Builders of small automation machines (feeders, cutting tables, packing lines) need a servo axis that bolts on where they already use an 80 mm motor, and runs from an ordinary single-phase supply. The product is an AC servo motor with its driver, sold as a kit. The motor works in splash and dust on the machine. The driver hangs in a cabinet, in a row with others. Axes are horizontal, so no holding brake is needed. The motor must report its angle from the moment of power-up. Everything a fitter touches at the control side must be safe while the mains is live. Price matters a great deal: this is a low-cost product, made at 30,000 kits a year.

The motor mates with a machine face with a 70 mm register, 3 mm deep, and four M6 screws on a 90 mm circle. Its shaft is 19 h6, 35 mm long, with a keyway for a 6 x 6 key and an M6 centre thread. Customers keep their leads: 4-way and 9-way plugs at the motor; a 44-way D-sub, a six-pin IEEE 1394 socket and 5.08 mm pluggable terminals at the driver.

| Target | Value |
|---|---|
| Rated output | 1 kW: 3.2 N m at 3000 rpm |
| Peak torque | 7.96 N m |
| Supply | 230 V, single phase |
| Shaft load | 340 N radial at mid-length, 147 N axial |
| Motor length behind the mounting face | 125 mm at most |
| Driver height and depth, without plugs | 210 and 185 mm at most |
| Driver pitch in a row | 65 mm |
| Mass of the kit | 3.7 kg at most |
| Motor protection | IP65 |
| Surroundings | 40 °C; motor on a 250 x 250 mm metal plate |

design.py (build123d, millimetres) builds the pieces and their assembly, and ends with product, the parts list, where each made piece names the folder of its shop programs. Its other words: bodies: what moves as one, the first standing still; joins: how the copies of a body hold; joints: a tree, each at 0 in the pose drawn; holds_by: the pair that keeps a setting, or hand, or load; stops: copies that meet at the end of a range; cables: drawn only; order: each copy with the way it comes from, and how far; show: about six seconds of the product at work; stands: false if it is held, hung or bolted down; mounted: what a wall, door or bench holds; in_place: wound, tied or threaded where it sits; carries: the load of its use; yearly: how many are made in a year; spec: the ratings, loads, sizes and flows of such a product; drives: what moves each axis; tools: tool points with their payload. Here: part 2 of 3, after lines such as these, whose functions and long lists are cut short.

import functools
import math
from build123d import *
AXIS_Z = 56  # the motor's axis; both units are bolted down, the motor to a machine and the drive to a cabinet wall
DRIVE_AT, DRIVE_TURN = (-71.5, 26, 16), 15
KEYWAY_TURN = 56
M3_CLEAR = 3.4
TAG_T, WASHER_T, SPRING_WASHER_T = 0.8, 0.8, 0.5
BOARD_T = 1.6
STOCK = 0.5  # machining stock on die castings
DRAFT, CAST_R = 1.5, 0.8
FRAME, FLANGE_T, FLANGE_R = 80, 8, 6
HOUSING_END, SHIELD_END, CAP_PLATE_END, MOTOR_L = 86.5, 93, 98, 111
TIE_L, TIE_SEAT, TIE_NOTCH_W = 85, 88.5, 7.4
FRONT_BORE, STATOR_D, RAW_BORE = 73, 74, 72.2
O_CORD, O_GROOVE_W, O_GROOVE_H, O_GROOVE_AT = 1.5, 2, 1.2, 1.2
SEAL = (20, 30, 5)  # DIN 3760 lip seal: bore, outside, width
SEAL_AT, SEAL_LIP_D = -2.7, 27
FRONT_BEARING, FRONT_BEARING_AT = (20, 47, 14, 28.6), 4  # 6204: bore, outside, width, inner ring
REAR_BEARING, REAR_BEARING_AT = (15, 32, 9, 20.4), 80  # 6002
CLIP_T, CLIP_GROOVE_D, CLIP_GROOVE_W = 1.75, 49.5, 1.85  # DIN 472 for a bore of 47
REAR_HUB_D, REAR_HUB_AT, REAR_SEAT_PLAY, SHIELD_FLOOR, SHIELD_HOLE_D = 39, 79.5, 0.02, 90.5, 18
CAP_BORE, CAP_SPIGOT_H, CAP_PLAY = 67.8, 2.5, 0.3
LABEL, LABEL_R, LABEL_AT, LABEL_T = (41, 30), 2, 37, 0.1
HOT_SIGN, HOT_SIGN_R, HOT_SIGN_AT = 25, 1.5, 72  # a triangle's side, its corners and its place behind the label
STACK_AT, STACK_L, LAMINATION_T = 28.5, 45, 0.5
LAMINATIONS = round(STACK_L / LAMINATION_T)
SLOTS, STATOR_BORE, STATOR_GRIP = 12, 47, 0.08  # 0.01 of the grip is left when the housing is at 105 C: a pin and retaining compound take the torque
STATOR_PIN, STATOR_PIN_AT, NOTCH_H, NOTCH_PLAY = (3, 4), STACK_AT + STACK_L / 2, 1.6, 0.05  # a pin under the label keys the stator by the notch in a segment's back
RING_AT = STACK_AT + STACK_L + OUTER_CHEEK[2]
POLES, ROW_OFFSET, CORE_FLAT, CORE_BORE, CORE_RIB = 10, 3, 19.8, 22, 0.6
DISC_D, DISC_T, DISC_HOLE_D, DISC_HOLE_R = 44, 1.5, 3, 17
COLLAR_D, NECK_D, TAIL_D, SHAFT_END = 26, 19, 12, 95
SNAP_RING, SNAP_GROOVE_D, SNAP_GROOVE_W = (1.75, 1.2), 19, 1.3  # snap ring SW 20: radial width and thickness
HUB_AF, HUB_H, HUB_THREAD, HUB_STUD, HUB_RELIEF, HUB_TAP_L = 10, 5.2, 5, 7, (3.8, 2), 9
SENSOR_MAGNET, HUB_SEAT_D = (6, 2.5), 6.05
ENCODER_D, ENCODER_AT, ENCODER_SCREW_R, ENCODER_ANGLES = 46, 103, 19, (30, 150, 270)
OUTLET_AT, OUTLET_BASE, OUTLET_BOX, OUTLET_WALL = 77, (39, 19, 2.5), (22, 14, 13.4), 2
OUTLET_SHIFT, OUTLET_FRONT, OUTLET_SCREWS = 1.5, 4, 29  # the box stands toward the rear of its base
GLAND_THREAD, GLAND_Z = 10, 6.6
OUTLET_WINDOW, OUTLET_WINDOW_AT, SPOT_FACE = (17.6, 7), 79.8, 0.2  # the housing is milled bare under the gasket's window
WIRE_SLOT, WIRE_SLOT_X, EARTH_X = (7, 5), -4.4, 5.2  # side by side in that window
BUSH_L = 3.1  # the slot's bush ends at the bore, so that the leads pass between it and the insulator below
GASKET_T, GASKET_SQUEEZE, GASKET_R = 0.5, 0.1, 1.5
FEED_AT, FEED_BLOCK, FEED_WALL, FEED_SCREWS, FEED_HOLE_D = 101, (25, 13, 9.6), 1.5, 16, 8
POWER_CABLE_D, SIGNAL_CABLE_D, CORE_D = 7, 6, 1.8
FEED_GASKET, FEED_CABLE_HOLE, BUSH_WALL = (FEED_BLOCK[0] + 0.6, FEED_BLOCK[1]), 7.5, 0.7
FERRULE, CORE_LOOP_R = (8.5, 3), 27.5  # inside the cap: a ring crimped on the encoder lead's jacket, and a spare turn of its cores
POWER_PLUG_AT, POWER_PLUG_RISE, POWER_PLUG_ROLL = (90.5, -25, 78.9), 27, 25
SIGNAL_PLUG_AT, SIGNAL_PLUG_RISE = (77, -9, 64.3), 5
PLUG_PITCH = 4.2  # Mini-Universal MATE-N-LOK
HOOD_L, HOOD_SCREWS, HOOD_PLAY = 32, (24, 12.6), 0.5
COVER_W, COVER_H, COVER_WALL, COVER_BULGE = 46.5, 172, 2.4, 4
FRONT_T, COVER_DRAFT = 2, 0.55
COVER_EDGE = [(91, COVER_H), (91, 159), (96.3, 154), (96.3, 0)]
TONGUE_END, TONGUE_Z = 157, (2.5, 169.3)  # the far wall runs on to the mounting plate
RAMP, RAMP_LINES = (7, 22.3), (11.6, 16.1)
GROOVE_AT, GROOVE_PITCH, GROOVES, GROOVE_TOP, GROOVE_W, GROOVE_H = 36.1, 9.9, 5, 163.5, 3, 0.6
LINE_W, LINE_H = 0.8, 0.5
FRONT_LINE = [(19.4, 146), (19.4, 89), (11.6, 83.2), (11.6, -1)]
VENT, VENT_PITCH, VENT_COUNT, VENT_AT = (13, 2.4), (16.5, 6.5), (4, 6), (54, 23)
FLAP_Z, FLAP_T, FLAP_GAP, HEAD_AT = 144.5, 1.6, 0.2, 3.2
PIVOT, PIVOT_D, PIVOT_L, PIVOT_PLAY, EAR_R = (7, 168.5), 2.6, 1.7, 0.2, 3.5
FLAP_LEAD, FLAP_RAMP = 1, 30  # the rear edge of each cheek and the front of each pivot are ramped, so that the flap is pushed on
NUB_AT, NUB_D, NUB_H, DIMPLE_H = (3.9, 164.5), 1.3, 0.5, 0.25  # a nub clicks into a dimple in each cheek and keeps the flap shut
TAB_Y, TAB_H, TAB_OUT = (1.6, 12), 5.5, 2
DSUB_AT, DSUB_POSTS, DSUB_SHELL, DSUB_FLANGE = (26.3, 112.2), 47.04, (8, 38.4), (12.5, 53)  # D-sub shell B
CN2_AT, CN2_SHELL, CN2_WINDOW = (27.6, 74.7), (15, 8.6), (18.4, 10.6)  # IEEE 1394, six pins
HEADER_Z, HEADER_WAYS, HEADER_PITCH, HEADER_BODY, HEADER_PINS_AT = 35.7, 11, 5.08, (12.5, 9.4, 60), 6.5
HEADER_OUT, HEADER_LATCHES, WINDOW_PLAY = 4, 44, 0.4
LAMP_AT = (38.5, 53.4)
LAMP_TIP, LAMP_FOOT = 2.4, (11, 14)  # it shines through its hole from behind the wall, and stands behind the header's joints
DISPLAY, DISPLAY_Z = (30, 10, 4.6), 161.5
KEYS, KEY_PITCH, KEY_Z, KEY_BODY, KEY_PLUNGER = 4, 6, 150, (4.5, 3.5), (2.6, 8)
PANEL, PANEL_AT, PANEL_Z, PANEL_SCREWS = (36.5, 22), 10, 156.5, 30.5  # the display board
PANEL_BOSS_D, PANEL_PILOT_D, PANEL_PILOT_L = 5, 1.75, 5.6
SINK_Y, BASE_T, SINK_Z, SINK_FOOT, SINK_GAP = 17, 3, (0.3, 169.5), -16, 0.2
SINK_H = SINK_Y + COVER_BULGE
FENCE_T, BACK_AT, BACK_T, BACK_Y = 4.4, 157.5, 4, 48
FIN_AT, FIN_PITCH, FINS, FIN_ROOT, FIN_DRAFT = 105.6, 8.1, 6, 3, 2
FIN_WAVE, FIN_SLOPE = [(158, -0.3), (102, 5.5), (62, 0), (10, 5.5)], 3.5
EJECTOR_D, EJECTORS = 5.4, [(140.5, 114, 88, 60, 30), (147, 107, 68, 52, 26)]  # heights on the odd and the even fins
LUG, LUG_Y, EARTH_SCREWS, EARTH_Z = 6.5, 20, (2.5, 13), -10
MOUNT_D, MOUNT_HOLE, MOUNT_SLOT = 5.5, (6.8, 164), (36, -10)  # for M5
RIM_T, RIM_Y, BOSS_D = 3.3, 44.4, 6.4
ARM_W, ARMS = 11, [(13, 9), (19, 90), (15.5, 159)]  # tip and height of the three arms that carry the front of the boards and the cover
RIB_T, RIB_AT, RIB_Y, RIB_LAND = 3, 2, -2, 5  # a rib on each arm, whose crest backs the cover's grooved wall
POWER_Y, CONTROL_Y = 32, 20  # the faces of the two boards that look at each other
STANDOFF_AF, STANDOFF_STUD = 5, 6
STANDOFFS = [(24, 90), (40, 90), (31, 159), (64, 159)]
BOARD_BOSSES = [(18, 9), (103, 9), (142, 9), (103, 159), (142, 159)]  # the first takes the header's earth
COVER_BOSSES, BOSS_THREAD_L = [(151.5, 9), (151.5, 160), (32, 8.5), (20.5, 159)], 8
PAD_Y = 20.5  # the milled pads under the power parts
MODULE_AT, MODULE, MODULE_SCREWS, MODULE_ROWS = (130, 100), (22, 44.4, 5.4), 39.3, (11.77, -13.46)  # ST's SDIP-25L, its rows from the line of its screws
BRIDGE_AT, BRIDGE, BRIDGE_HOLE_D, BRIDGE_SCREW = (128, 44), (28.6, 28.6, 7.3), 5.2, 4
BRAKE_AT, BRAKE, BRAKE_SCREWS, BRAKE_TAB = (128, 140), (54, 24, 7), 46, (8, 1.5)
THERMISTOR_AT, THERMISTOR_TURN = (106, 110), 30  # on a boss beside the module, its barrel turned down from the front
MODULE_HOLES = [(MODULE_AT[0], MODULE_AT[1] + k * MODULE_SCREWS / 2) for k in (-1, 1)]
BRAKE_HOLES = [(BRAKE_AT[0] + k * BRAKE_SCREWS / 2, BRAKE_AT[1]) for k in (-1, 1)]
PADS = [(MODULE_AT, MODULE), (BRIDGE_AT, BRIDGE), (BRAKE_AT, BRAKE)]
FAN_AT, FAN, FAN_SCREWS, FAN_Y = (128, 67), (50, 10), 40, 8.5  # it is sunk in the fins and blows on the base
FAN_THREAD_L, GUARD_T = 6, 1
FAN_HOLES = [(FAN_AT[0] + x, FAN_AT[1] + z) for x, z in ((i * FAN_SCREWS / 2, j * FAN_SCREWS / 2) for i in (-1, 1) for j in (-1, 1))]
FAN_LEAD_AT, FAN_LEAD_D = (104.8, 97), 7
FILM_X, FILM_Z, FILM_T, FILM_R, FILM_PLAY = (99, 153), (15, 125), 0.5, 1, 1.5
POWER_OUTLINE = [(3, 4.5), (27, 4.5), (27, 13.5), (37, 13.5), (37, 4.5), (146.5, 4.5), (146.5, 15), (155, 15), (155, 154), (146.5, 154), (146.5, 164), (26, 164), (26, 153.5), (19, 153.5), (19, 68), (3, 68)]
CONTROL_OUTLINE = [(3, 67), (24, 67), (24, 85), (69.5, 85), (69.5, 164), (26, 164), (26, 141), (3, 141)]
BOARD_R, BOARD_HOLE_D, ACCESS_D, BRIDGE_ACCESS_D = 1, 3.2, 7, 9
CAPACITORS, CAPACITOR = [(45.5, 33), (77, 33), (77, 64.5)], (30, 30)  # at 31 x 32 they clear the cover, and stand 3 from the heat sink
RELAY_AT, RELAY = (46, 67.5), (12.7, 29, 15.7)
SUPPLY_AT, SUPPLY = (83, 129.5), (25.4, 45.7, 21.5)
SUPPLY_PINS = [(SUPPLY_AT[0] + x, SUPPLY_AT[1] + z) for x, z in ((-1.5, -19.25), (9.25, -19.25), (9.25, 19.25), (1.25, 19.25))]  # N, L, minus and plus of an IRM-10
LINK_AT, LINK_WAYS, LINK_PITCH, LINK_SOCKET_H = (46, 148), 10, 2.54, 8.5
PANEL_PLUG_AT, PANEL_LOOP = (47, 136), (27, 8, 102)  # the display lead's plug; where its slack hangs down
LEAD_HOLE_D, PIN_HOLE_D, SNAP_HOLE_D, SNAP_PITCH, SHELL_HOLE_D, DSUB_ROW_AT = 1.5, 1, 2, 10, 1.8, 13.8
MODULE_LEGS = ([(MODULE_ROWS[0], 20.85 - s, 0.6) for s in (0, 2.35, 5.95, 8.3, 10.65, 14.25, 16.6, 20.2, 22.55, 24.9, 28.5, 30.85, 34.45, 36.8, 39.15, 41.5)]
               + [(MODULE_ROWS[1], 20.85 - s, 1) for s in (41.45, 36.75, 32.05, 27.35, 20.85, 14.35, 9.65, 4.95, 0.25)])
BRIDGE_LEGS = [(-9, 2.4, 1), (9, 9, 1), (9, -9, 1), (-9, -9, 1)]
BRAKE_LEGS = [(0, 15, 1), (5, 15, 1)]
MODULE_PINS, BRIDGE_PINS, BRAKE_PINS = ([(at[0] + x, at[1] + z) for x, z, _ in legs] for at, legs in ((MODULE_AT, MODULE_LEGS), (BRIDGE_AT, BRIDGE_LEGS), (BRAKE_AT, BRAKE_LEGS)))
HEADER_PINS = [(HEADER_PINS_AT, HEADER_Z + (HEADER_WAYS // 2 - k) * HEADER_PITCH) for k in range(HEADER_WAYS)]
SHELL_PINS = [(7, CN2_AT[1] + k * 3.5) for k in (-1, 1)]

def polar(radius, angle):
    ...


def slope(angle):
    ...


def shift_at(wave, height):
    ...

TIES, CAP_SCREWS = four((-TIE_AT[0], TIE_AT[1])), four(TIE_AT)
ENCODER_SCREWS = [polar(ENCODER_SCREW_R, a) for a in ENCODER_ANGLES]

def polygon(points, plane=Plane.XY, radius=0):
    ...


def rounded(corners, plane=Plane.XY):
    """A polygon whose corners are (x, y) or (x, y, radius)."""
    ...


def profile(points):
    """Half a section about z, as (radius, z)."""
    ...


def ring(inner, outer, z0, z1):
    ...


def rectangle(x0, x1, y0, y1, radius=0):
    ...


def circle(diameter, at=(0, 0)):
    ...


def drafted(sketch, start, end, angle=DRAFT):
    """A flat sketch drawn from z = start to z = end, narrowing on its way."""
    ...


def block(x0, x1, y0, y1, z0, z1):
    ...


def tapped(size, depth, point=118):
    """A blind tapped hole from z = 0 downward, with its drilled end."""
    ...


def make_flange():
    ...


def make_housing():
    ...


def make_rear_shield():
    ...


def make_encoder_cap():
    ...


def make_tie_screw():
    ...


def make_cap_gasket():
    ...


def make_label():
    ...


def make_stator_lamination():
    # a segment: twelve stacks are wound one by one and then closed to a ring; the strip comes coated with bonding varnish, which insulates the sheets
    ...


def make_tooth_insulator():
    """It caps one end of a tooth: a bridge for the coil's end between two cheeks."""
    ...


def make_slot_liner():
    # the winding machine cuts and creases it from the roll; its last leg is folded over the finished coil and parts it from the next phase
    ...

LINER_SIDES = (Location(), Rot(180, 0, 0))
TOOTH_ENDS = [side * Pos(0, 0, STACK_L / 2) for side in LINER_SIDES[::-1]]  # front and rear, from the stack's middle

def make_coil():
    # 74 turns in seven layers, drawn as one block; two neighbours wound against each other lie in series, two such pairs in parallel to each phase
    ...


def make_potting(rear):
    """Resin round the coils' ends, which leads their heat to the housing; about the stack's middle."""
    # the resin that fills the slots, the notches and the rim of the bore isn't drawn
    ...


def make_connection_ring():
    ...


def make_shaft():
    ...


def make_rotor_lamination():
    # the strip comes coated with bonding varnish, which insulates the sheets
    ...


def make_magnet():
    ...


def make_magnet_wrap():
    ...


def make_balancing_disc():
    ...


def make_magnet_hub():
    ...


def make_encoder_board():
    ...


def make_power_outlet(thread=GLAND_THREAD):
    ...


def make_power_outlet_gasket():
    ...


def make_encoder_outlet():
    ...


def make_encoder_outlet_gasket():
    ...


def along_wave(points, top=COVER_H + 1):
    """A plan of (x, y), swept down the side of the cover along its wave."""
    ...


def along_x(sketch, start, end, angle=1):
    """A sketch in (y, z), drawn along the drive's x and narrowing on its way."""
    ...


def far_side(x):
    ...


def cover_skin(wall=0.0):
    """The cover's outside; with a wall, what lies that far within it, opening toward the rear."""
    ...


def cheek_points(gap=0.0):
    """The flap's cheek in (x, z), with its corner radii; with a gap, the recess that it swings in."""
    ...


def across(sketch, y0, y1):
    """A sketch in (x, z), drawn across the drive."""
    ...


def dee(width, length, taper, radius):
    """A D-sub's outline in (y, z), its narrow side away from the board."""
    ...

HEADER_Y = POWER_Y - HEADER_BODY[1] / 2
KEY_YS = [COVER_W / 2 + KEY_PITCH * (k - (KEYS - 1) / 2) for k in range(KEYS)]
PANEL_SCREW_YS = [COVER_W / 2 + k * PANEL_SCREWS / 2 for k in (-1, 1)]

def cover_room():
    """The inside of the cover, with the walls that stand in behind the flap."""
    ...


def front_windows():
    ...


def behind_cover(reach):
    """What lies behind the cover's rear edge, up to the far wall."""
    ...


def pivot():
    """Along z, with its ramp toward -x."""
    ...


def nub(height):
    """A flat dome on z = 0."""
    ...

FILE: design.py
def make_cover():
    recess, far = FLAP_T + FLAP_GAP, TONGUE_END + 5
    with BuildPart() as cover:
        add(cover_skin())
        add(cover_room(), mode=Mode.SUBTRACT)
        # the rear edge, which meets the heat sink, and the far wall's tongue
        add(behind_cover(10), mode=Mode.SUBTRACT)
        add([block(COVER_EDGE[0][0], far, 0, FRAME, TONGUE_Z[1], COVER_H + 1), block(COVER_EDGE[-1][0], far, 0, FRAME, -1, TONGUE_Z[0])], mode=Mode.SUBTRACT)
        # grooves down the side and the front
        for x in RAMP_LINES:
            y = -COVER_BULGE * (x - RAMP[0]) / (RAMP[1] - RAMP[0])
            add(along_wave([(x - LINE_W, y - 0.6), (x - LINE_W / 4, y + LINE_H), (x + LINE_W / 4, y + LINE_H), (x + LINE_W, y - 0.6)]), mode=Mode.SUBTRACT)
        for k in range(GROOVES):
            x, y = GROOVE_AT + k * GROOVE_PITCH, -COVER_BULGE
            add(along_wave([(x - 2 * GROOVE_W, y - GROOVE_H), (x, y + GROOVE_H), (x + GROOVE_H, y - GROOVE_H)], GROOVE_TOP), mode=Mode.SUBTRACT)
        extrude(polygon([(y - LINE_W / 2, z) for y, z in FRONT_LINE] + [(y + LINE_W / 2, z - 0.3) for y, z in FRONT_LINE[::-1]], Plane.YZ), LINE_H, both=True, mode=Mode.SUBTRACT)
        extrude(polygon([(-1, -1), (LINE_W + 1, -1), (-1, LINE_W + 1)]), FLAP_Z + 1, dir=(0, 0, 1), mode=Mode.SUBTRACT)
        # the head that the flap covers: a ledge for it to rest on, recesses for its cheeks, two pivots, two nubs
        add(across(polygon([(-1, FLAP_Z - 0.4), (FLAP_T, FLAP_Z - 0.3), (FLAP_T, FLAP_Z + 1), (HEAD_AT, FLAP_Z + 1.2), (HEAD_AT, COVER_H - 0.8), (HEAD_AT + 1.8, COVER_H + 1), (-1, COVER_H + 1)]), -5, FRAME), mode=Mode.SUBTRACT)
        for face, out in ((recess, -1), (COVER_W - recess, 1)):
            add(across(rounded(cheek_points(FLAP_GAP)), face, face + 10 * out), mode=Mode.SUBTRACT)
            for (x, z), feature in ((PIVOT, pivot()), (NUB_AT, nub(NUB_H))):
                with Locations(Plane((x, face, z), x_dir=(1, 0, 0), z_dir=(0, out, 0))):
                    add(feature)
        extrude(front_windows(), HEAD_AT + FRONT_T + 0.2, dir=(1, 0, 0), mode=Mode.SUBTRACT)
        for y in PANEL_SCREW_YS:
            add(along_x(circle(PANEL_BOSS_D, (y, KEY_Z)), HEAD_AT + FRONT_T - 0.1, PANEL_AT))
            add(along_x(circle(PANEL_PILOT_D + 0.05, (y, KEY_Z)), PANEL_AT, PANEL_AT - PANEL_PILOT_L, COVER_DRAFT), mode=Mode.SUBTRACT)
        with BuildSketch():
            with Locations(VENT_AT):
                with GridLocations(*VENT_PITCH, *VENT_COUNT):
                    SlotOverall(*VENT)
        extrude(amount=COVER_H, mode=Mode.SUBTRACT)
        for x, z in COVER_BOSSES:
            with Locations(Plane((x, far_side(x) - 0.2, z), z_dir=(0, 1, 0))):
                Cylinder(M3_CLEAR / 2, 2 * COVER_WALL, mode=Mode.SUBTRACT)
                Cylinder(3.5, 1, align=(Align.CENTER, Align.CENTER, Align.MIN), mode=Mode.SUBTRACT)
    return cover.part


def make_flap():
    depth = PIVOT[0] + EAR_R + 1
    with BuildPart() as flap:
        add(across(rounded(cheek_points()), 0, COVER_W))
        add(along_x(rectangle(FLAP_T - 0.1, COVER_W - FLAP_T + 0.1, FLAP_Z - 5, COVER_H + 5), depth, FLAP_T, COVER_DRAFT), mode=Mode.SUBTRACT)
        add(along_x(rectangle(*TAB_Y, FLAP_Z, FLAP_Z + TAB_H), 0, -TAB_OUT, 2))  # the finger tab, hollow from behind
        add(along_x(rectangle(TAB_Y[0] + 1.3, TAB_Y[1] - 1.3, FLAP_Z - 2, FLAP_Z + TAB_H - 1.3), FLAP_T, 1.3 - TAB_OUT, 2), mode=Mode.SUBTRACT)
        add(across(circle(PIVOT_D + PIVOT_PLAY, PIVOT), -1, COVER_W + 1), mode=Mode.SUBTRACT)  # right through the cheeks, for the mould's slides
        edge, run = PIVOT[0] + EAR_R, FLAP_LEAD / slope(FLAP_RAMP)
        for side, out in ((0, -1), (COVER_W, 1)):
            face = side - out * (FLAP_T - 0.1 + (depth - NUB_AT[0]) * slope(COVER_DRAFT))
            extrude(polygon([(edge - run, face), (edge, face + out * FLAP_LEAD), (edge, face)], Plane.XY.offset(COVER_H)), 3 * EAR_R, dir=(0, 0, -1), mode=Mode.SUBTRACT)
            with Locations(Plane((NUB_AT[0], face, NUB_AT[1]), z_dir=(0, out, 0))):
                add(nub(DIMPLE_H), mode=Mode.SUBTRACT)
    return flap.part


# ================================================================ heat sink
def sink_z(y):
    return SINK_Y - y


SINK_SEATS = [(BOARD_BOSSES, POWER_Y), (STANDOFFS, CONTROL_Y - BOARD_T), ([THERMISTOR_AT], PAD_Y),  # bosses, and the y that they are milled to
              *[([at], far_side(at[0] - BOSS_D / 2) - COVER_WALL) for at in COVER_BOSSES]]
FENCE = [(COVER_EDGE[0][0] + SINK_GAP, SINK_Z[1]), *[(x + SINK_GAP, z) for x, z in COVER_EDGE[1:-1]], (COVER_EDGE[-1][0] + SINK_GAP, SINK_Z[0])]
LUG_AT = FENCE[-1][0]


def fin_sketch(k):
    line = [(FIN_AT + k * FIN_PITCH + shift, z) for z, shift in FIN_WAVE]
    return polygon([(x - FIN_ROOT / 2, z) for x, z in line] + [(x + FIN_ROOT / 2, z) for x, z in line[::-1]])


def arm_rib(tip, z):
    """It rises from the arm's tip to the fence, and leads the cover on."""
    fence, crest = shift_at([point[::-1] for point in FENCE], z + RIB_AT), sink_z(RIB_Y)
    with BuildPart() as rib:
        add(drafted(rectangle(tip + 3, fence + 2, z + RIB_AT, z + RIB_AT + RIB_T), 0, crest))
        extrude(polygon([(tip, BASE_T + 0.5), (fence - RIB_LAND, crest), (tip, crest)], Plane.XZ), COVER_H, both=True, mode=Mode.SUBTRACT)
    return rib.part


def mounting_holes():
    """A hole at the top of the mounting plate and an open slot at its foot."""
    slot = rectangle(2 * SINK_FOOT - MOUNT_SLOT[1], MOUNT_SLOT[1] + MOUNT_D / 2, sink_z(MOUNT_SLOT[0]) - MOUNT_D / 2, sink_z(MOUNT_SLOT[0]) + MOUNT_D / 2, MOUNT_D / 2 - 0.2)
    return [along_x(sketch, BACK_AT + BACK_T + 1, BACK_AT, DRAFT) for sketch in (circle(MOUNT_D + 0.3, (MOUNT_HOLE[1], sink_z(MOUNT_HOLE[0]))), slot)]


@functools.cache
def heat_sink_casting():
    back, bottom, top = BACK_AT + BACK_T, *SINK_Z
    with BuildPart() as fins:
        for k in range(FINS):
            add(drafted(fin_sketch(k), BASE_T, SINK_H, FIN_DRAFT))
            for z in EJECTORS[k % 2]:
                add(drafted(circle(EJECTOR_D, (FIN_AT + k * FIN_PITCH + shift_at(FIN_WAVE, z), z)), BASE_T, SINK_H, FIN_DRAFT))
        crest = FIN_WAVE[0][0] - 0.1
        extrude(polygon([(crest, BASE_T), (crest - FIN_SLOPE, SINK_H), (top, SINK_H), (top, BASE_T)], Plane.YZ), 2 * back, both=True, mode=Mode.SUBTRACT)
        room = FAN[0] / 2 + 1
        add(drafted(rectangle(FAN_AT[0] - room, FAN_AT[0] + room, FAN_AT[1] - room, FAN_AT[1] + room), SINK_H, sink_z(FAN_Y) - 0.5, FIN_DRAFT), mode=Mode.SUBTRACT)
        for at in FAN_HOLES:
            add(drafted(circle(BOSS_D + 0.6, at), BASE_T, sink_z(FAN_Y), FIN_DRAFT))
    with BuildPart() as casting:
        add(drafted(polygon([*FENCE, (back + 2, bottom), (back + 2, top)]), 0, BASE_T))
        for tip, z in ARMS:
            add(drafted(rectangle(tip, LUG_AT + 3, z - ARM_W / 2, z + ARM_W / 2, 2), 0, BASE_T, 2 * DRAFT))
            add(arm_rib(tip, z))
        add(drafted(polygon(FENCE + [(x + FENCE_T, z) for x, z in FENCE[::-1]]), 0, SINK_H))
        add(fins.part)
        for end in (SINK_H, sink_z(BACK_Y)):
            add(drafted(rectangle(BACK_AT, back + 2, SINK_FOOT, top), 0, end))
        for end in (SINK_H, sink_z(LUG_Y)):
            add(drafted(rectangle(LUG_AT - 2, LUG_AT + LUG, SINK_FOOT, bottom + 2), 0, end) & block(LUG_AT, back, SINK_FOOT, top, -FRAME, FRAME))
        add(drafted(rectangle(FENCE[-1][0], back, bottom, bottom + RIM_T), 0, sink_z(RIM_Y)))
        add(drafted(rectangle(FENCE[0][0], back, top - RIM_T, top), 0, sink_z(RIM_Y)))
        for spots, y in SINK_SEATS:
            for at in spots:
                add(drafted(circle(BOSS_D + 2 * (y - SINK_Y) * slope(DRAFT), at), 0, sink_z(y + STOCK)))
        for (x, z), (w, l, _) in PADS:
            add(drafted(rectangle(x - w / 2 - 0.5, x + w / 2 + 0.5, z - l / 2 - 0.5, z + l / 2 + 0.5, 2), 0, sink_z(PAD_Y + STOCK), 2 * DRAFT))
        inner_face = max(casting.faces().filter_by(Plane.XY).filter_by_position(Axis.Z, 0, 0), key=lambda face: face.area)
        fillet([edge for wire in inner_face.inner_wires() for edge in wire.edges()], CAST_R)
        add(block(back, back + 5, SINK_FOOT - 1, top + 1, -FRAME, FRAME), mode=Mode.SUBTRACT)
        add(mounting_holes(), mode=Mode.SUBTRACT)
        add(drafted(circle(FAN_LEAD_D + 2 * BASE_T * slope(DRAFT), FAN_LEAD_AT), BASE_T, 0), mode=Mode.SUBTRACT)
    return casting.part


def make_heat_sink():
    with BuildPart() as sink:
        add(heat_sink_casting())
        for (x, z), (w, l, _) in PADS:
            add(block(x - w / 2 - 0.5, x + w / 2 + 0.5, z - l / 2 - 0.5, z + l / 2 + 0.5, sink_z(PAD_Y + 1), sink_z(PAD_Y)), mode=Mode.SUBTRACT)
        for spots, y in SINK_SEATS:
            with Locations(*[Location((*at, sink_z(y)), (180, 0, 0)) for at in spots]):
                Cylinder(BOSS_D / 2 + 0.1, 1, align=(Align.CENTER, Align.CENTER, Align.MIN), mode=Mode.SUBTRACT)
                add(tapped(3, BOSS_THREAD_L), mode=Mode.SUBTRACT)
        with Locations(*[Location((*at, sink_z(PAD_Y)), (180, 0, 0)) for at in MODULE_HOLES + BRAKE_HOLES]):
            add(tapped(3, BOSS_THREAD_L), mode=Mode.SUBTRACT)
        with Locations(*[(*at, sink_z(FAN_Y)) for at in FAN_HOLES]):
            add(tapped(3, FAN_THREAD_L), mode=Mode.SUBTRACT)
        with Locations(Location((*BRIDGE_AT, sink_z(PAD_Y)), (180, 0, 0))):
            add(tapped(BRIDGE_SCREW, BOSS_THREAD_L), mode=Mode.SUBTRACT)
        with BuildSketch(Plane.YZ.offset(LUG_AT)):
            with Locations(*[(EARTH_Z, sink_z(y)) for y in EARTH_SCREWS]):
                Circle(4 / 2)
        extrude(amount=LUG, mode=Mode.SUBTRACT)
    return sink.part


def film_points():
    """The insulating sheet's outline, notched for the module, and its windows for the rectifier and the two leads."""
    def box(x0, x1, z0, z1):
        return [(x1, z1), (x1, z0), (x0, z0), (x0, z1)]
    module, bridge = (box(x - w / 2 - FILM_PLAY, x + w / 2 + FILM_PLAY, z - l / 2 - FILM_PLAY, z + l / 2 + FILM_PLAY) for (x, z), (w, l, _) in PADS[:2])
    leads = box(FILM_X[0] + 3, THERMISTOR_AT[0] + BOSS_D / 2 + FILM_PLAY, FAN_LEAD_AT[1] - FAN_LEAD_D / 2 - FILM_PLAY, THERMISTOR_AT[1] + BOSS_D / 2 + FILM_PLAY)
    notch = [(module[0][0], FILM_Z[1]), *module[1:3], (module[3][0], FILM_Z[1])]
    return box(*FILM_X, *FILM_Z)[::-1] + notch, [bridge, leads]


def make_insulating_sheet():
    outline, windows = film_points()
    with BuildPart() as sheet:
        extrude(polygon(outline, radius=FILM_R), FILM_T, dir=(0, 0, 1))
        for window in windows:
            extrude(polygon(window, radius=FILM_R), FILM_T, dir=(0, 0, 1), mode=Mode.SUBTRACT)
    return sheet.part


# ================================================================ boards of the drive
def make_power_board():
    with BuildPart() as board:
        extrude(polygon(POWER_OUTLINE, radius=BOARD_R), BOARD_T, dir=(0, 0, 1))
        with Locations(*BOARD_BOSSES, *STANDOFFS):
            Hole(BOARD_HOLE_D / 2)
        with Locations(*MODULE_HOLES):
            Hole(ACCESS_D / 2)
        with Locations(BRIDGE_AT):
            Hole(BRIDGE_ACCESS_D / 2)
        with Locations(*HEADER_PINS, *BRIDGE_PINS, *BRAKE_PINS, *SUPPLY_PINS, *MODULE_PINS[16:]):
            Hole(LEAD_HOLE_D / 2)
        with Locations(*MODULE_PINS[:16]):
            Hole(PIN_HOLE_D / 2)
        with Locations(*CAPACITORS):
            with GridLocations(SNAP_PITCH, 0, 2, 1):
                Hole(SNAP_HOLE_D / 2)
    return board.part


def make_control_board():
    # it faces the power board, so its y is the drive's z turned over
    with BuildPart() as board:
        extrude(polygon([(x, -z) for x, z in CONTROL_OUTLINE], radius=BOARD_R), BOARD_T, dir=(0, 0, 1))
        with Locations(*[(x, -z) for x, z in STANDOFFS], *[(DSUB_ROW_AT, k * DSUB_POSTS / 2 - DSUB_AT[1]) for k in (-1, 1)]):
            Hole(BOARD_HOLE_D / 2)
        with Locations(*[(x, -z) for x, z in SHELL_PINS]):
            Hole(SHELL_HOLE_D / 2)
    return board.part


def make_display_board():
    with BuildPart() as board:
        with BuildSketch():
            RectangleRounded(*PANEL, BOARD_R)
        extrude(amount=BOARD_T)
        with Locations(*[(k * PANEL_SCREWS / 2, KEY_Z - PANEL_Z) for k in (-1, 1)]):
            Hole(2.4 / 2)
    return board.part


# ================================================================ bought parts, to their catalogue sizes
UP = (Align.CENTER, Align.CENTER, Align.MIN)
DOWN = (Align.CENTER, Align.CENTER, Align.MAX)
HEADS = {("button", 3): (5.7, 1.65, 2.9), ("pan", 2): (4, 1.6, 2.4), ("pan", 2.2): (4.2, 1.8, 2.8),
         ("pan", 2.5): (5, 2.1, 2.9), ("pan", 3): (5.6, 2.4, 3.2), ("pan", 4): (8, 3.1, 4.9)}  # diameter, height, crown


def make_screw(kind, size, length):
    head, height, crown = HEADS[kind, size]
    rim = {"button": 0.2, "pan": 0.45}[kind] * height
    tip, point = (0.2, 0.8 * size) if size == 2.2 else (0.38 * size, 0.12 * size)
    with BuildPart() as screw:
        revolve(profile([(0, -length), (tip, -length), (size / 2, point - length), (size / 2, 0), (head / 2, 0), (head / 2, rim),
                         (0.29 * head + 0.21 * crown, (rim + 2 * height) / 3), (crown / 2, height), (0, height)]), Axis.Z)
        with BuildSketch(Plane.XY.offset(height)):
            if kind == "pan":
                Rectangle(0.5 * head, 0.12 * head)
                Rectangle(0.12 * head, 0.5 * head)
            else:
                RegularPolygon(1, 6, major_radius=False)
        extrude(amount=-0.55 * height, mode=Mode.SUBTRACT)
    return screw.part


def make_tube(inner, outer, length):
    with BuildPart() as tube:
        revolve(ring(inner, outer, 0, length), Axis.Z)
    return tube.part


def make_pin(diameter, length):
    with BuildPart() as pin:
        Cylinder(diameter / 2, length, align=UP)
        chamfer(pin.edges().filter_by(GeomType.CIRCLE), 0.2)
    return pin.part


def make_bearing_rings(bore, outside, width, race):
    """The row of balls stands as a bead in the outer ring, which runs in the inner ring's groove."""
    with BuildPart() as inner:
        add(make_tube(bore, race, width))
        with Locations((0, 0, width / 2)):
            Torus(race / 2 + 0.3, width / 8 + 0.03, mode=Mode.SUBTRACT)
    with BuildPart() as outer:
        add(make_tube(race + 0.6, outside, width))
        with Locations((0, 0, width / 2)):
            Torus(race / 2 + 0.3, width / 8)
    return inner.part, outer.part


def make_retaining_ring():
    with BuildPart() as clip:
        revolve(ring(CLIP_GROOVE_D - 7, CLIP_GROOVE_D, 0, CLIP_T), Axis.Z, 335)
        with Locations(*[(*polar(CLIP_GROOVE_D / 2 - 3.6, a), 0) for a in (8, 327)]):
            Cylinder(3, CLIP_T, align=UP)
            Hole(1.25)
    return clip.part


def make_snap_ring():
    with BuildPart() as clip:
        revolve(ring(SNAP_GROOVE_D, SNAP_GROOVE_D + 2 * SNAP_RING[0], 0, SNAP_RING[1]), Axis.Z, 345)
    return clip.part


def make_wave_spring():
    strip, height = 0.4, SHIELD_FLOOR - REAR_BEARING_AT - REAR_BEARING[2] + 0.2  # 3 high when free, for about 60 N; drawn 0.2 higher than its room
    rims = [Edge.make_spline([(*polar(r, a), (height - strip) * math.sin(math.radians(1.5 * a)) ** 2) for a in range(0, 360, 15)], periodic=True) for r in (12.7, 15.7)]
    with BuildPart() as spring:
        add(Solid.extrude(Face.make_surface_from_curves(*rims), (0, 0, strip)))
    return spring.part


def make_lip_seal():
    bore, outside, width = SEAL[0] / 2, SEAL[1] / 2 + 0.05, SEAL[2]
    with BuildPart() as seal:
        revolve(profile([(outside, 0), (outside, width), (outside - 1.2, width), (outside - 1.2, 2), (bore + 1.8, 2), (bore + 1.8, width - 0.6), (bore + 0.5, width - 0.6), (bore - 0.2, width - 1.6),
                         (bore + 0.7, 1.5), (bore + 0.1, 0.5), (bore + 2.2, 0.8), (outside - 2.2, 0.8), (outside - 1.7, 0)]), Axis.Z)
    return seal.part


def make_o_ring(bore):
    with BuildPart() as o_ring:
        Torus((bore + O_CORD) / 2, O_CORD / 2)
    return o_ring.part


def make_hot_sign():
    with BuildPart() as sign:
        extrude(polygon([polar(HOT_SIGN / math.sqrt(3), a) for a in (90, 210, 330)], radius=HOT_SIGN_R), LABEL_T, dir=(0, 0, 1))
    return sign.part


def make_sensor_magnet():
    with BuildPart() as magnet:
        Cylinder(SENSOR_MAGNET[0] / 2, SENSOR_MAGNET[1], align=UP)
    return magnet.part


def make_ring_lug(barrel):
    """An M3 ring with a neck along x; barrel is its crimp, as (length, height)."""
    with BuildPart() as lug:
        revolve(ring(3.2, 6, 0, TAG_T), Axis.Z)
        add(block(2, 3.6, -1.5, 1.5, 0, TAG_T))
        add(block(3.6, 3.6 + barrel[0], -1.5, 1.5, 0, barrel[1]))
    return lug.part


def make_gland():
    with BuildPart() as gland:
        Cylinder(GLAND_THREAD / 2, OUTLET_FRONT - 0.5, align=DOWN)
        with BuildSketch():
            RegularPolygon(6.3, 6, major_radius=False)
        extrude(amount=2.5)
        revolve(profile([(0, 2.5), (5, 2.5), (5, 3.5), (6.2, 3.5), (6.2, 8), (5.6, 9.6), (4.4, 10.5), (0, 10.5)]), Axis.Z)
        Hole(POWER_CABLE_D / 2 + 0.05)
    return gland.part


def make_grommet():
    # its bore is 5.7 when free and is drawn as the cable stretches it
    h, neck, tail = FEED_BLOCK[2], SIGNAL_CABLE_D / 2 + BUSH_WALL, FERRULE_AT - OUTLET_Y
    with BuildPart() as grommet:
        revolve(profile([(SIGNAL_CABLE_D / 2, tail), (neck, tail), (neck, 0), (FEED_HOLE_D / 2 + 0.25, 0), (FEED_HOLE_D / 2 + 0.15, h), (FEED_HOLE_D / 2 - 0.3, h + 1), (SIGNAL_CABLE_D / 2, h + 1)]), Axis.Z)
    return grommet.part


def make_lead_bush():
    with BuildPart() as bush:
        with BuildSketch():
            SlotOverall(*[size + 2 * BUSH_WALL for size in WIRE_SLOT])
        extrude(amount=GASKET_T)
        with BuildSketch():
            SlotOverall(*[size + 0.1 for size in WIRE_SLOT])
        extrude(amount=-BUSH_L)
        with BuildSketch():
            SlotOverall(*[size - 2 * BUSH_WALL for size in WIRE_SLOT])
        extrude(amount=FRAME, both=True, mode=Mode.SUBTRACT)
    return bush.part


def make_plug(rows):
    """A square plug of rows x rows sockets, from its wire face along z."""
    side = rows * PLUG_PITCH + 2.6 * (rows == 2) + 1
    with BuildPart() as plug:
        Box(side, side, 17, align=UP)
        chamfer(plug.edges().filter_by(Axis.Z), 0.6)
        with Locations((0, 0, 17)):
            with GridLocations(PLUG_PITCH, PLUG_PITCH, rows, rows):
                Box(3.7, 3.7, 12, align=UP)
        with Locations((0, 0, 29)):
            with GridLocations(PLUG_PITCH, PLUG_PITCH, rows, rows):
                Hole(1.1, 9)
        extrude(polygon([(side / 2, 6), (side / 2 + 2, 3), (side / 2 + 2.6, 3.6), (side / 2 + 1.6, 9), (side / 2 + 1.6, 21), (side / 2 + 0.5, 22.5), (side / 2 + 0.5, 11), (side / 2, 11)], Plane.XZ), 2, both=True)  # latch
    return plug.part


def make_hood():
    """The strain relief of the nine-way plug, from the plug's wire face backward."""
    # its two halves, which hook on the plug and are screwed shut on the jacket, are drawn as one
    with BuildPart() as hood:
        extrude(polygon([(-8.5, 0), (8.5, 0), (8.5, -14), (10, -18), (10, -HOOD_L), (-10, -HOOD_L), (-10, -18), (-8.5, -14)], Plane.XZ), 7.5, both=True)
        extrude(polygon([(7.5, -13), (4.5, -18), (4.5, -HOOD_L), (8, -HOOD_L), (8, -13)], Plane.YZ), 11, both=True, mode=Mode.SUBTRACT)
        extrude(polygon([(-7.5, -13), (-4.5, -18), (-4.5, -HOOD_L), (-8, -HOOD_L), (-8, -13)], Plane.YZ), 11, both=True, mode=Mode.SUBTRACT)
        Cylinder(SIGNAL_CABLE_D / 2 + 0.05, HOOD_L, align=DOWN, mode=Mode.SUBTRACT)
        with Locations(*[Plane((k * HOOD_SCREWS[1] / 2, 0, -HOOD_SCREWS[0]), z_dir=(0, 1, 0)) for k in (-1, 1)]):
            Hole(2.5 / 2)
    return hood.part


def make_control_socket():
    """44-way D-sub, in the drive's axes about the middle of its flange's face."""
    with BuildPart() as socket:
        add(along_x(rectangle(-DSUB_FLANGE[0] / 2, DSUB_FLANGE[0] / 2, -DSUB_FLANGE[1] / 2, DSUB_FLANGE[1] / 2, 1), 0, 0.8, 0.1))
        add(block(0.8, 16, CONTROL_Y - DSUB_AT[0], DSUB_FLANGE[0] / 2 - 1, -DSUB_FLANGE[1] / 2, DSUB_FLANGE[1] / 2))
        extrude(Plane.YZ * dee(*DSUB_SHELL, 1.4, 2.2), 6.2, dir=(-1, 0, 0))
        extrude(Plane.YZ.offset(-6.2) * dee(DSUB_SHELL[0] - 1, DSUB_SHELL[1] - 1, 1.25, 1.7), 5.5, dir=(1, 0, 0), mode=Mode.SUBTRACT)
        with BuildSketch(Plane.YZ):
            with GridLocations(0, DSUB_POSTS, 1, 2):
                RegularPolygon(2.5, 6, major_radius=False, rotation=30)
                Circle(1.4, mode=Mode.SUBTRACT)
        extrude(amount=-6)
    return socket.part


def make_control_socket_insert():
    with BuildPart() as insert:
        with BuildSketch(Plane.YZ.offset(-0.7)):
            add(dee(DSUB_SHELL[0] - 1, DSUB_SHELL[1] - 1, 1.25, 1.7))
            with Locations(*[(1.98 * row, 2.29 * (k - (ways - 1) / 2 + offset)) for row, ways, offset in ((-1, 15, -0.25), (0, 15, 0.25), (1, 14, 0.25)) for k in range(ways)]):
                Circle(0.6, mode=Mode.SUBTRACT)
        extrude(amount=-5.5)
    return insert.part


def firewire(less):
    w, h = CN2_SHELL[0] / 2 - less, CN2_SHELL[1] / 2 - less
    return Plane.YZ * polygon([(-w, -h), (w - 3.6, -h), (w, -h + 2.8), (w, h - 2.8), (w - 3.6, h), (-w, h)])


def make_encoder_socket():
    with BuildPart() as socket:
        extrude(firewire(0), 18, dir=(1, 0, 0))
        add(block(5, 18, CONTROL_Y - CN2_AT[0], 0, -CN2_SHELL[1] / 2, CN2_SHELL[1] / 2))
        extrude(firewire(0.7), 9, dir=(1, 0, 0), mode=Mode.SUBTRACT)
    return socket.part


def make_encoder_socket_insert():
    with BuildPart() as insert:
        extrude(Pos(1, 0, 0) * firewire(0.7), 8, dir=(1, 0, 0))
        extrude(Pos(1, 0, 0) * firewire(1.1), 7, dir=(1, 0, 0), mode=Mode.SUBTRACT)
        add(block(1, 8, -4.5, 3, -0.9, 0.9))
    return insert.part


def make_power_header():
    """In the drive's axes, about the middle of its mouth."""
    depth, width, length = HEADER_BODY
    with BuildPart() as header:
        add(block(0, depth, -width / 2, width / 2, -length / 2, length / 2))
        for k in (-1, 1):
            add(block(0.5, 5, -width / 2 - 1.3, 0, k * HEADER_LATCHES / 2 - 2.5, k * HEADER_LATCHES / 2 + 2.5))
        add(block(0, 8, -width / 2 + 1, width / 2 - 1, -length / 2 + 1, length / 2 - 1), mode=Mode.SUBTRACT)
        with BuildSketch(Plane.YZ.offset(8)):
            with GridLocations(0, HEADER_PITCH, 1, HEADER_WAYS):
                Rectangle(1, 1)
        extrude(amount=-6.5)
        with BuildSketch(Plane.YZ.offset(8)):  # keying ribs
            with Locations((width / 2 - 1.5, 0)):
                with GridLocations(0, HEADER_PITCH, 1, HEADER_WAYS - 1):
                    Rectangle(1, 1.4)
        extrude(amount=-8)
    return header.part


def make_charge_lamp():
    """A 3 mm lamp in a right-angle holder, in the drive's axes about its hole."""
    with BuildPart() as lamp:
        add([block(LAMP_TIP + 3, LAMP_FOOT[1], -2.3, 2.3, -2.3, 2.3), block(*LAMP_FOOT, POWER_Y + BOARD_T - LAMP_AT[0], 0, -2.3, 2.3)])
        with Locations(Plane.YZ.offset(LAMP_TIP)):
            Cylinder(1.5, 3, align=UP)
        fillet(lamp.edges().sort_by(Axis.X)[0], 1.2)
    return lamp.part


def make_power_part(size, holes, legs, bore=M3_CLEAR, tab=None):
    """A part that is screwed to a pad of the heat sink, from that face toward the board along z; legs as (x, -y, side); a tab (length, thickness) at each end takes a screw."""
    with BuildPart() as part:
        Box(size[0] - 2 * tab[0] if tab else size[0], *size[1:], align=UP)
        if tab:
            Box(*size[:2], tab[1], align=UP)
        with Locations(*holes):
            Hole(bore / 2)
        for x, y, side in legs:
            root = [min(max(v, 1 - reach / 2), reach / 2 - 1) for v, reach in zip((x, -y), size)]
            add(block(x - side / 2, x + side / 2, -y - side / 2, -y + side / 2, size[2] / 2, POWER_Y + BOARD_T + 1 - PAD_Y))
            add(block(min(x, root[0]) - side / 2, max(x, root[0]) + side / 2, min(-y, root[1]) - side / 2, max(-y, root[1]) + side / 2, size[2] / 2, size[2] / 2 + 0.5))
    return part.part


def make_fan():
    # frame and impeller are drawn as one
    side, depth = FAN
    with BuildPart() as fan:
        with BuildSketch():
            RectangleRounded(side, side, 4)
            Circle(side / 2 - 1, mode=Mode.SUBTRACT)
            with GridLocations(FAN_SCREWS, FAN_SCREWS, 2, 2):
                Circle(M3_CLEAR / 2, mode=Mode.SUBTRACT)
        extrude(amount=depth)
        Cylinder(side / 4, depth - 0.5, align=UP)
        for size in ((side - 1, 2), (2, side - 1)):  # struts
            Box(*size, 1.2, align=UP)
        with Locations((0, 0, depth / 2 + 0.6)):
            with PolarLocations(side / 3 + 0.3, 7):
                Box(side / 4 - 1, depth + 1, 0.8, rotation=(32, 0, 0))
    return fan.part


def make_fan_guard():
    with BuildPart() as guard:
        with BuildSketch():
            for radius in (23, 17, 11, 5):
                Circle(radius)
                Circle(radius - 1.4, mode=Mode.SUBTRACT)
            with PolarLocations(FAN_SCREWS / math.sqrt(8) + 2.2, 4, 45):
                Rectangle(FAN_SCREWS / math.sqrt(2) - 4.4, 1.4)
            with GridLocations(FAN_SCREWS, FAN_SCREWS, 2, 2):
                Circle(3.5)
                Circle(M3_CLEAR / 2, mode=Mode.SUBTRACT)
        extrude(amount=GUARD_T)
    return guard.part


def make_fan_grommet():
    r = FAN_LEAD_D / 2 + 0.1
    with BuildPart() as grommet:
        revolve(profile([(1.5, -BASE_T), (r, -BASE_T), (r, 0), (r + 0.6, 0), (r + 0.6, 1), (1.5, 1)]), Axis.Z)
    return grommet.part


def make_can(diameter, height):
    with BuildPart() as can:
        Cylinder(diameter / 2, height, align=UP)
        fillet(can.edges().sort_by(Axis.Z)[-1], 1.5)
        with Locations((0, 0, height)):
            Hole(diameter / 2 - 4, 0.3)
    return can.part


def make_box(size):
    with BuildPart() as box:
        Box(*size, align=UP)
        chamfer(box.edges().group_by(Axis.Z)[-1], 0.3)
    return box.part


def make_link_socket():
    with BuildPart() as socket:
        Box(LINK_WAYS * LINK_PITCH, 2 * LINK_PITCH, LINK_SOCKET_H, align=UP)
        with Locations((0, 0, LINK_SOCKET_H)):
            with GridLocations(LINK_PITCH, LINK_PITCH, LINK_WAYS, 2):
                Box(0.8, 0.8, 6, align=DOWN, mode=Mode.SUBTRACT)
    return socket.part

def make_link_header():
    with BuildPart() as header:
        Box(LINK_WAYS * LINK_PITCH, 2 * LINK_PITCH, 2.5, align=UP)
        with GridLocations(LINK_PITCH, LINK_PITCH, LINK_WAYS, 2):
            Box(0.64, 0.64, 8.5, align=UP)
    return header.part


def make_key():
    with BuildPart() as key:
        Box(KEY_BODY[0], KEY_BODY[0], KEY_BODY[1], align=UP)
        Cylinder(KEY_PLUNGER[0] / 2, KEY_PLUNGER[1], align=UP)
    return key.part


def make_standoff():
    with BuildPart() as standoff:
        with BuildSketch():
            RegularPolygon(STANDOFF_AF / 2, 6, major_radius=False)
        extrude(amount=POWER_Y - CONTROL_Y)
        Cylinder(3 / 2, STANDOFF_STUD, align=DOWN)
        with Locations((0, 0, POWER_Y - CONTROL_Y)):
            Hole(3 / 2, 8)
    return standoff.part


# ================================================================ places
MOTOR = Location(Plane((0, 0, AXIS_Z), x_dir=(0, 1, 0), z_dir=(1, 0, 0)))
ROTOR = MOTOR * Rot(0, 0, KEYWAY_TURN)
DRIVE = Location(DRIVE_AT, (0, 0, DRIVE_TURN))
OVER = Rot(0, 180, 0)
OUTLET_Y, BARE_Y, FERRULE_AT = FRAME / 2 + GASKET_T - GASKET_SQUEEZE, FRAME / 2 - SPOT_FACE, CAP_BORE / 2 - 0.6


def motor(z, at=(0, 0)):
    return MOTOR * Pos(*at, z)


def on_top(z, y, x=0):
    """On the motor's top: z up, y toward the front."""
    return MOTOR * Location(Plane((x, y, z), x_dir=(1, 0, 0), z_dir=(0, 1, 0)))


def near(at, y):
    """In the drive, facing its grooved side."""
    return DRIVE * Location(Plane((at[0], y, at[1]), x_dir=(1, 0, 0), z_dir=(0, -1, 0)))


def far(at, y):
    return DRIVE * Location(Plane((at[0], y, at[1]), x_dir=(1, 0, 0), z_dir=(0, 1, 0)))


def front(x, y, z):
    return DRIVE * Location(Plane((x, y, z), x_dir=(0, -1, 0), z_dir=(-1, 0, 0)))


def lead_end(at, rise, roll=0):
    c, s = polar(1, rise)
    return Location(Plane((at[0], at[1], AXIS_Z + at[2]), x_dir=(-s, 0, c), z_dir=(c, 0, s))) * Rot(0, 0, roll)


POWER_PLUG = lead_end(POWER_PLUG_AT, POWER_PLUG_RISE, POWER_PLUG_ROLL)
SIGNAL_PLUG = lead_end(SIGNAL_PLUG_AT, SIGNAL_PLUG_RISE)
GLAND_FACE = OUTLET_AT + OUTLET_SHIFT - OUTLET_BOX[1] / 2
TEETH = [motor(STATOR_PIN_AT) * Rot(0, 0, 360 / SLOTS * k) for k in range(SLOTS)]
ROWS = [ROTOR * Pos(0, 0, STACK_AT + k * STACK_L / 2) * Rot(0, 0, k * ROW_OFFSET) for k in range(2)]
PLUG_WAYS = [(i * PLUG_PITCH / 2, j * PLUG_PITCH / 2) for i in (-1, 1) for j in (-1, 1)]

if __name__ == "__main__":
    stator_lamination, rotor_lamination, insulator, liner, coil, magnet = make_stator_lamination(), make_rotor_lamination(), make_tooth_insulator(), make_slot_liner(), make_coil(), make_magnet()
    front_inner, front_outer = make_bearing_rings(*FRONT_BEARING)
    rear_inner, rear_outer = make_bearing_rings(*REAR_BEARING)
    disc, capacitor, key, standoff, marker = make_balancing_disc(), make_can(*CAPACITOR), make_key(), make_standoff(), make_tube(CORE_D + 0.1, 3.4, 12)
    tie, cap_screw, m3x6, m3x8, m3x10 = make_tie_screw(), make_screw("button", 3, 10), make_screw("pan", 3, 6), make_screw("pan", 3, 8), make_screw("pan", 3, 10)
    m3x14, m3x16, m25x6, m25x8, m4x8, tapping = make_screw("button", 3, 14), make_screw("pan", 3, 16), make_screw("pan", 2.5, 6), make_screw("pan", 2.5, 8), make_screw("pan", 4, 8), make_screw("pan", 2.2, 6.5)
    washer, spring_washer, small_spring_washer = make_tube(4.3, 9, WASHER_T), make_tube(4.3, 9, SPRING_WASHER_T), make_tube(3.2, 7, SPRING_WASHER_T)
    assembly = Compound(children=[
        MOTOR * make_flange(),  # Flange-1
        motor(FLANGE_T) * make_housing(),  # Housing-1
        motor(HOUSING_END) * make_rear_shield(),  # Rear shield-1
        motor(SHIELD_END) * make_encoder_cap(),  # Encoder cap-1
        motor(SHIELD_END) * make_cap_gasket(),  # Cap gasket-1
        motor(FLANGE_T + O_GROOVE_AT + O_GROOVE_W / 2) * make_o_ring(70),  # Front O-ring-1
        motor(HOUSING_END - O_GROOVE_AT - O_GROOVE_W / 2) * make_o_ring(71),  # Rear O-ring-1
        motor(SEAL_AT) * make_lip_seal(),  # Lip seal-1
        motor(FRONT_BEARING_AT) * front_outer,  # Front bearing outer-1
        motor(FRONT_BEARING_AT) * front_inner,  # Front bearing inner-1
        motor(FRONT_BEARING_AT + FRONT_BEARING[2]) * make_retaining_ring(),  # Retaining ring-1
        motor(REAR_BEARING_AT) * rear_outer,  # Rear bearing outer-1
        motor(REAR_BEARING_AT) * rear_inner,  # Rear bearing inner-1
        motor(REAR_BEARING_AT + REAR_BEARING[2]) * make_wave_spring(),  # Wave spring-1
        *[motor(TIE_SEAT, at) * tie for at in TIES],  # Tie screw
        *[motor(CAP_PLATE_END, at) * cap_screw for at in CAP_SCREWS],  # Cap screw
        MOTOR * Location(Plane((-FRAME / 2, 0, LABEL_AT), x_dir=(0, 0, 1), z_dir=(-1, 0, 0))) * make_label(),  # Label-1
        MOTOR * Location(Plane((-FRAME / 2, 0, HOT_SIGN_AT), x_dir=(0, 0, 1), z_dir=(-1, 0, 0))) * make_hot_sign(),  # Hot sign-1
        *[tooth * Pos(0, 0, k * LAMINATION_T - STACK_L / 2) * stator_lamination for tooth in TEETH for k in range(LAMINATIONS)],  # Stator lamination
        *[tooth * end * insulator for tooth in TEETH for end in TOOTH_ENDS],  # Tooth insulator
        *[tooth * side * liner for tooth in TEETH for side in LINER_SIDES],  # Slot liner
        *[tooth * coil for tooth in TEETH],  # Coil
        motor(RING_AT) * make_connection_ring(),  # Connection ring-1
        MOTOR * Location(Plane((NOTCH_H - STATOR_D / 2 - 0.1, 0, STATOR_PIN_AT), z_dir=(-1, 0, 0))) * make_pin(*STATOR_PIN),  # Stator pin-1
        TEETH[0] * make_potting(rear=False),  # Front potting-1
        TEETH[0] * make_potting(rear=True),  # Rear potting-1
        on_top(OUTLET_WINDOW_AT, BARE_Y, EARTH_X) * Rot(0, 0, 180) * make_ring_lug((1.4, 5)),  # Earth tag-1
        on_top(OUTLET_WINDOW_AT, BARE_Y + TAG_T, EARTH_X) * small_spring_washer,  # Tag spring washer-1
        on_top(OUTLET_WINDOW_AT, BARE_Y + TAG_T + SPRING_WASHER_T, EARTH_X) * make_screw("pan", 3, 5),  # Tag screw-1
        ROTOR * make_shaft(),  # Shaft-1
        motor(FRONT_BEARING_AT - SNAP_RING[1]) * make_snap_ring(),  # Snap ring-1
        *[ROTOR * Pos(0, 0, z) * disc for z in (STACK_AT - DISC_T, STACK_AT + STACK_L)],  # Balancing disc
        *[row * Pos(0, 0, k * LAMINATION_T) * rotor_lamination for row in ROWS for k in range(LAMINATIONS // 2)],  # Rotor lamination
        *[row * Rot(0, 0, 360 / POLES * k) * Pos(CORE_FLAT, 0, STACK_L / 4) * magnet for row in ROWS for k in range(POLES)],  # Magnet
        motor(STACK_AT) * make_magnet_wrap(),  # Magnet wrap-1
        ROTOR * Pos(0, 0, SHAFT_END) * make_magnet_hub(),  # Magnet hub-1
        motor(SHAFT_END + HUB_H - SENSOR_MAGNET[1]) * make_sensor_magnet(),  # Sensor magnet-1
        motor(ENCODER_AT + BOARD_T) * OVER * make_encoder_board(),  # Encoder board-1
        *[motor(ENCODER_AT + BOARD_T, at) * m25x6 for at in ENCODER_SCREWS],  # Encoder screw
        on_top(OUTLET_AT, FRAME / 2) * make_power_outlet_gasket(),  # Power outlet gasket-1
        on_top(OUTLET_WINDOW_AT, BARE_Y, WIRE_SLOT_X) * make_lead_bush(),  # Lead bush-1
        on_top(OUTLET_AT, OUTLET_Y) * make_power_outlet(),  # Power outlet-1
        *[on_top(OUTLET_AT, OUTLET_Y + OUTLET_BASE[2], k * OUTLET_SCREWS / 2) * m3x6 for k in (-1, 1)],  # Power outlet screw
        motor(GLAND_FACE, (0, OUTLET_Y + GLAND_Z)) * OVER * make_gland(),  # Gland-1
        on_top(FEED_AT, FRAME / 2) * make_encoder_outlet_gasket(),  # Encoder outlet gasket-1
        on_top(FEED_AT, OUTLET_Y) * make_encoder_outlet(),  # Encoder outlet-1
        on_top(FEED_AT, OUTLET_Y) * make_grommet(),  # Grommet-1
        on_top(FEED_AT, FERRULE_AT - FERRULE[1]) * make_tube(SIGNAL_CABLE_D, *FERRULE),  # Ferrule-1
        *[on_top(FEED_AT, OUTLET_Y + FEED_BLOCK[2], k * FEED_SCREWS / 2) * m3x14 for k in (-1, 1)],  # Encoder outlet screw
        POWER_PLUG * make_plug(2),  # Power plug-1
        *[POWER_PLUG * Pos(*at, -13) * marker for at in PLUG_WAYS],  # Marker sleeve
        SIGNAL_PLUG * Pos(0, 0, HOOD_PLAY) * Rot(0, 0, 90) * make_plug(3),  # Encoder plug-1
        SIGNAL_PLUG * make_hood(),  # Plug hood-1
        *[SIGNAL_PLUG * Location(Plane((k * HOOD_SCREWS[1] / 2, 4.5, -HOOD_SCREWS[0]), z_dir=(0, 1, 0))) * m25x8 for k in (-1, 1)],  # Hood screw
        near((0, 0), SINK_Y) * make_heat_sink(),  # Heat sink-1
        far((0, 0), SINK_Y) * Pos(0, 0, FILM_T) * Rot(180, 0, 0) * make_insulating_sheet(),  # Insulating sheet-1
        *[front(LUG_AT, y, EARTH_Z) * washer for y in EARTH_SCREWS],  # Earth washer
        *[front(LUG_AT - WASHER_T, y, EARTH_Z) * spring_washer for y in EARTH_SCREWS],  # Earth spring washer
        *[front(LUG_AT - WASHER_T - SPRING_WASHER_T, y, EARTH_Z) * m4x8 for y in EARTH_SCREWS],  # Earth screw
        far((0, 0), CONTROL_Y - BOARD_T) * make_control_board(),  # Control board-1
        DRIVE * Pos(FRONT_T + 0.1, *DSUB_AT) * make_control_socket(),  # Control socket-1
        DRIVE * Pos(FRONT_T + 0.1, *DSUB_AT) * make_control_socket_insert(),  # Control socket insert-1
        DRIVE * Pos(-1, *CN2_AT) * make_encoder_socket(),  # Encoder socket-1
        DRIVE * Pos(-1, *CN2_AT) * make_encoder_socket_insert(),  # Encoder socket insert-1
        far(LINK_AT, CONTROL_Y) * make_link_socket(),  # Link socket-1
        *[far(at, CONTROL_Y) * standoff for at in STANDOFFS],  # Standoff
        near((0, 0), POWER_Y + BOARD_T) * make_power_board(),  # Power board-1
        near(LINK_AT, POWER_Y) * make_link_header(),  # Link header-1
        DRIVE * Pos(-HEADER_OUT, HEADER_Y, HEADER_Z) * make_power_header(),  # Power header-1
        DRIVE * Pos(0, *LAMP_AT) * make_charge_lamp(),  # Charge lamp-1
        *[near(at, POWER_Y) * capacitor for at in CAPACITORS],  # Link capacitor
        near(RELAY_AT, POWER_Y) * make_box(RELAY),  # Precharge relay-1
        near(SUPPLY_AT, POWER_Y) * make_box(SUPPLY),  # Auxiliary supply-1
        far(MODULE_AT, PAD_Y) * make_power_part(MODULE, [(0, k * MODULE_SCREWS / 2) for k in (-1, 1)], MODULE_LEGS),  # Inverter module-1
        far(BRIDGE_AT, PAD_Y) * make_power_part(BRIDGE, [(0, 0)], BRIDGE_LEGS, bore=BRIDGE_HOLE_D),  # Rectifier-1
        far(BRAKE_AT, PAD_Y) * make_power_part(BRAKE, [(k * BRAKE_SCREWS / 2, 0) for k in (-1, 1)], BRAKE_LEGS, tab=BRAKE_TAB),  # Braking resistor-1
        *[far(at, PAD_Y + MODULE[2]) * m3x10 for at in MODULE_HOLES],  # Module screw
        far(BRIDGE_AT, PAD_Y + BRIDGE[2]) * make_screw("pan", BRIDGE_SCREW, 12),  # Rectifier screw-1
        *[far(at, PAD_Y + BRAKE_TAB[1]) * m3x8 for at in BRAKE_HOLES],  # Resistor screw
        far(THERMISTOR_AT, PAD_Y) * Rot(0, 0, 180 - THERMISTOR_TURN) * make_ring_lug((6, 3)),  # Thermistor-1
        far(THERMISTOR_AT, PAD_Y + TAG_T) * m3x6,  # Thermistor screw-1
        near(FAN_AT, FAN_Y) * make_fan(),  # Fan-1
        near(FAN_AT, FAN_Y - FAN[1]) * make_fan_guard(),  # Fan guard-1
        *[near(at, FAN_Y - FAN[1] - GUARD_T) * m3x16 for at in FAN_HOLES],  # Fan screw
        far(FAN_LEAD_AT, SINK_Y) * make_fan_grommet(),  # Fan grommet-1
        far(BOARD_BOSSES[0], POWER_Y + BOARD_T) * small_spring_washer,  # Board spring washer-1
        *[far(at, POWER_Y + BOARD_T + SPRING_WASHER_T * (at == BOARD_BOSSES[0])) * m3x8 for at in BOARD_BOSSES + STANDOFFS],  # Board screw
        DRIVE * make_cover(),  # Cover-1
        front(PANEL_AT + BOARD_T, COVER_W / 2, PANEL_Z) * make_display_board(),  # Display board-1
        front(PANEL_AT, COVER_W / 2, DISPLAY_Z) * make_box(DISPLAY),  # Display-1
        *[front(PANEL_AT, y, KEY_Z) * key for y in KEY_YS],  # Key
        *[front(PANEL_AT + BOARD_T, y, KEY_Z) * OVER * tapping for y in PANEL_SCREW_YS],  # Display screw
        *[far(at, far_side(at[0]) - 0.2) * m3x8 for at in COVER_BOSSES],  # Cover screw
        DRIVE * make_flap(),  # Flap-1
    ])


# ================================================================ product
def copies(name, count, first=1):
    return [f"{name}-{k}" for k in range(first, first + count)]


def spot(place, *point):
    return [round(v, 2) + 0 for v in (place * Pos(*point)).position]


def way(place, *direction):
    return [round(b - a, 5) + 0 for a, b in zip(place.position, (place * Pos(*direction)).position)]


def through(place, *stations):
    """Stations of a cable as (point, direction) in a place's own axes."""
    return [["frame", spot(place, *point), way(place, *direction)] for point, direction in stations]


def display_wire(k):
    """A wire of the display's lead, k from its middle. The loop lets the cover come off far enough to reach the plug."""
    (x, y, bottom), (plug_x, plug_z) = PANEL_LOOP, PANEL_PLUG_AT
    r = (plug_x - x) / 2
    return through(DRIVE, ((PANEL_AT + BOARD_T + 3, COVER_W / 2 + k, KEY_Z), (1, 0, 0)), ((20 + k, CONTROL_Y - BOARD_T, KEY_Z - 1), (0, -1, -0.3)), ((x + k, y, KEY_Z - 2 * r), (0, 0, -1)),
                   ((x + k, y, bottom + r), (0, 0, -1)), ((x + r, y, bottom + k), (1, 0, 0)), ((plug_x - k, y, bottom + r), (0, 0, 1)),
                   ((plug_x - k, y, plug_z - r), (0, 0, 1)), ((plug_x - k, CONTROL_Y - BOARD_T - 3, plug_z), (0, 1, 0)))


def sink_wire(k, plug, lane, *stations):
    """A wire of the fan's or the thermistor's lead, k from its middle, on to its plug on the control board's back; lane is its z below the auxiliary supply."""
    (x, z), low = plug, PANEL_LOOP[1]
    stations = [*stations, ((x + 24, SINK_Y - 3, lane), (-1, -1, 0)), ((x + 14, low, lane), (-1, 0, 0)), ((x + 5, low, z), (-1, 0, 0)), ((x, CONTROL_Y - BOARD_T - 4, z), (0, 1, 0))]
    return through(DRIVE, *[((x, y, z + k), direction) for (x, y, z), direction in stations])
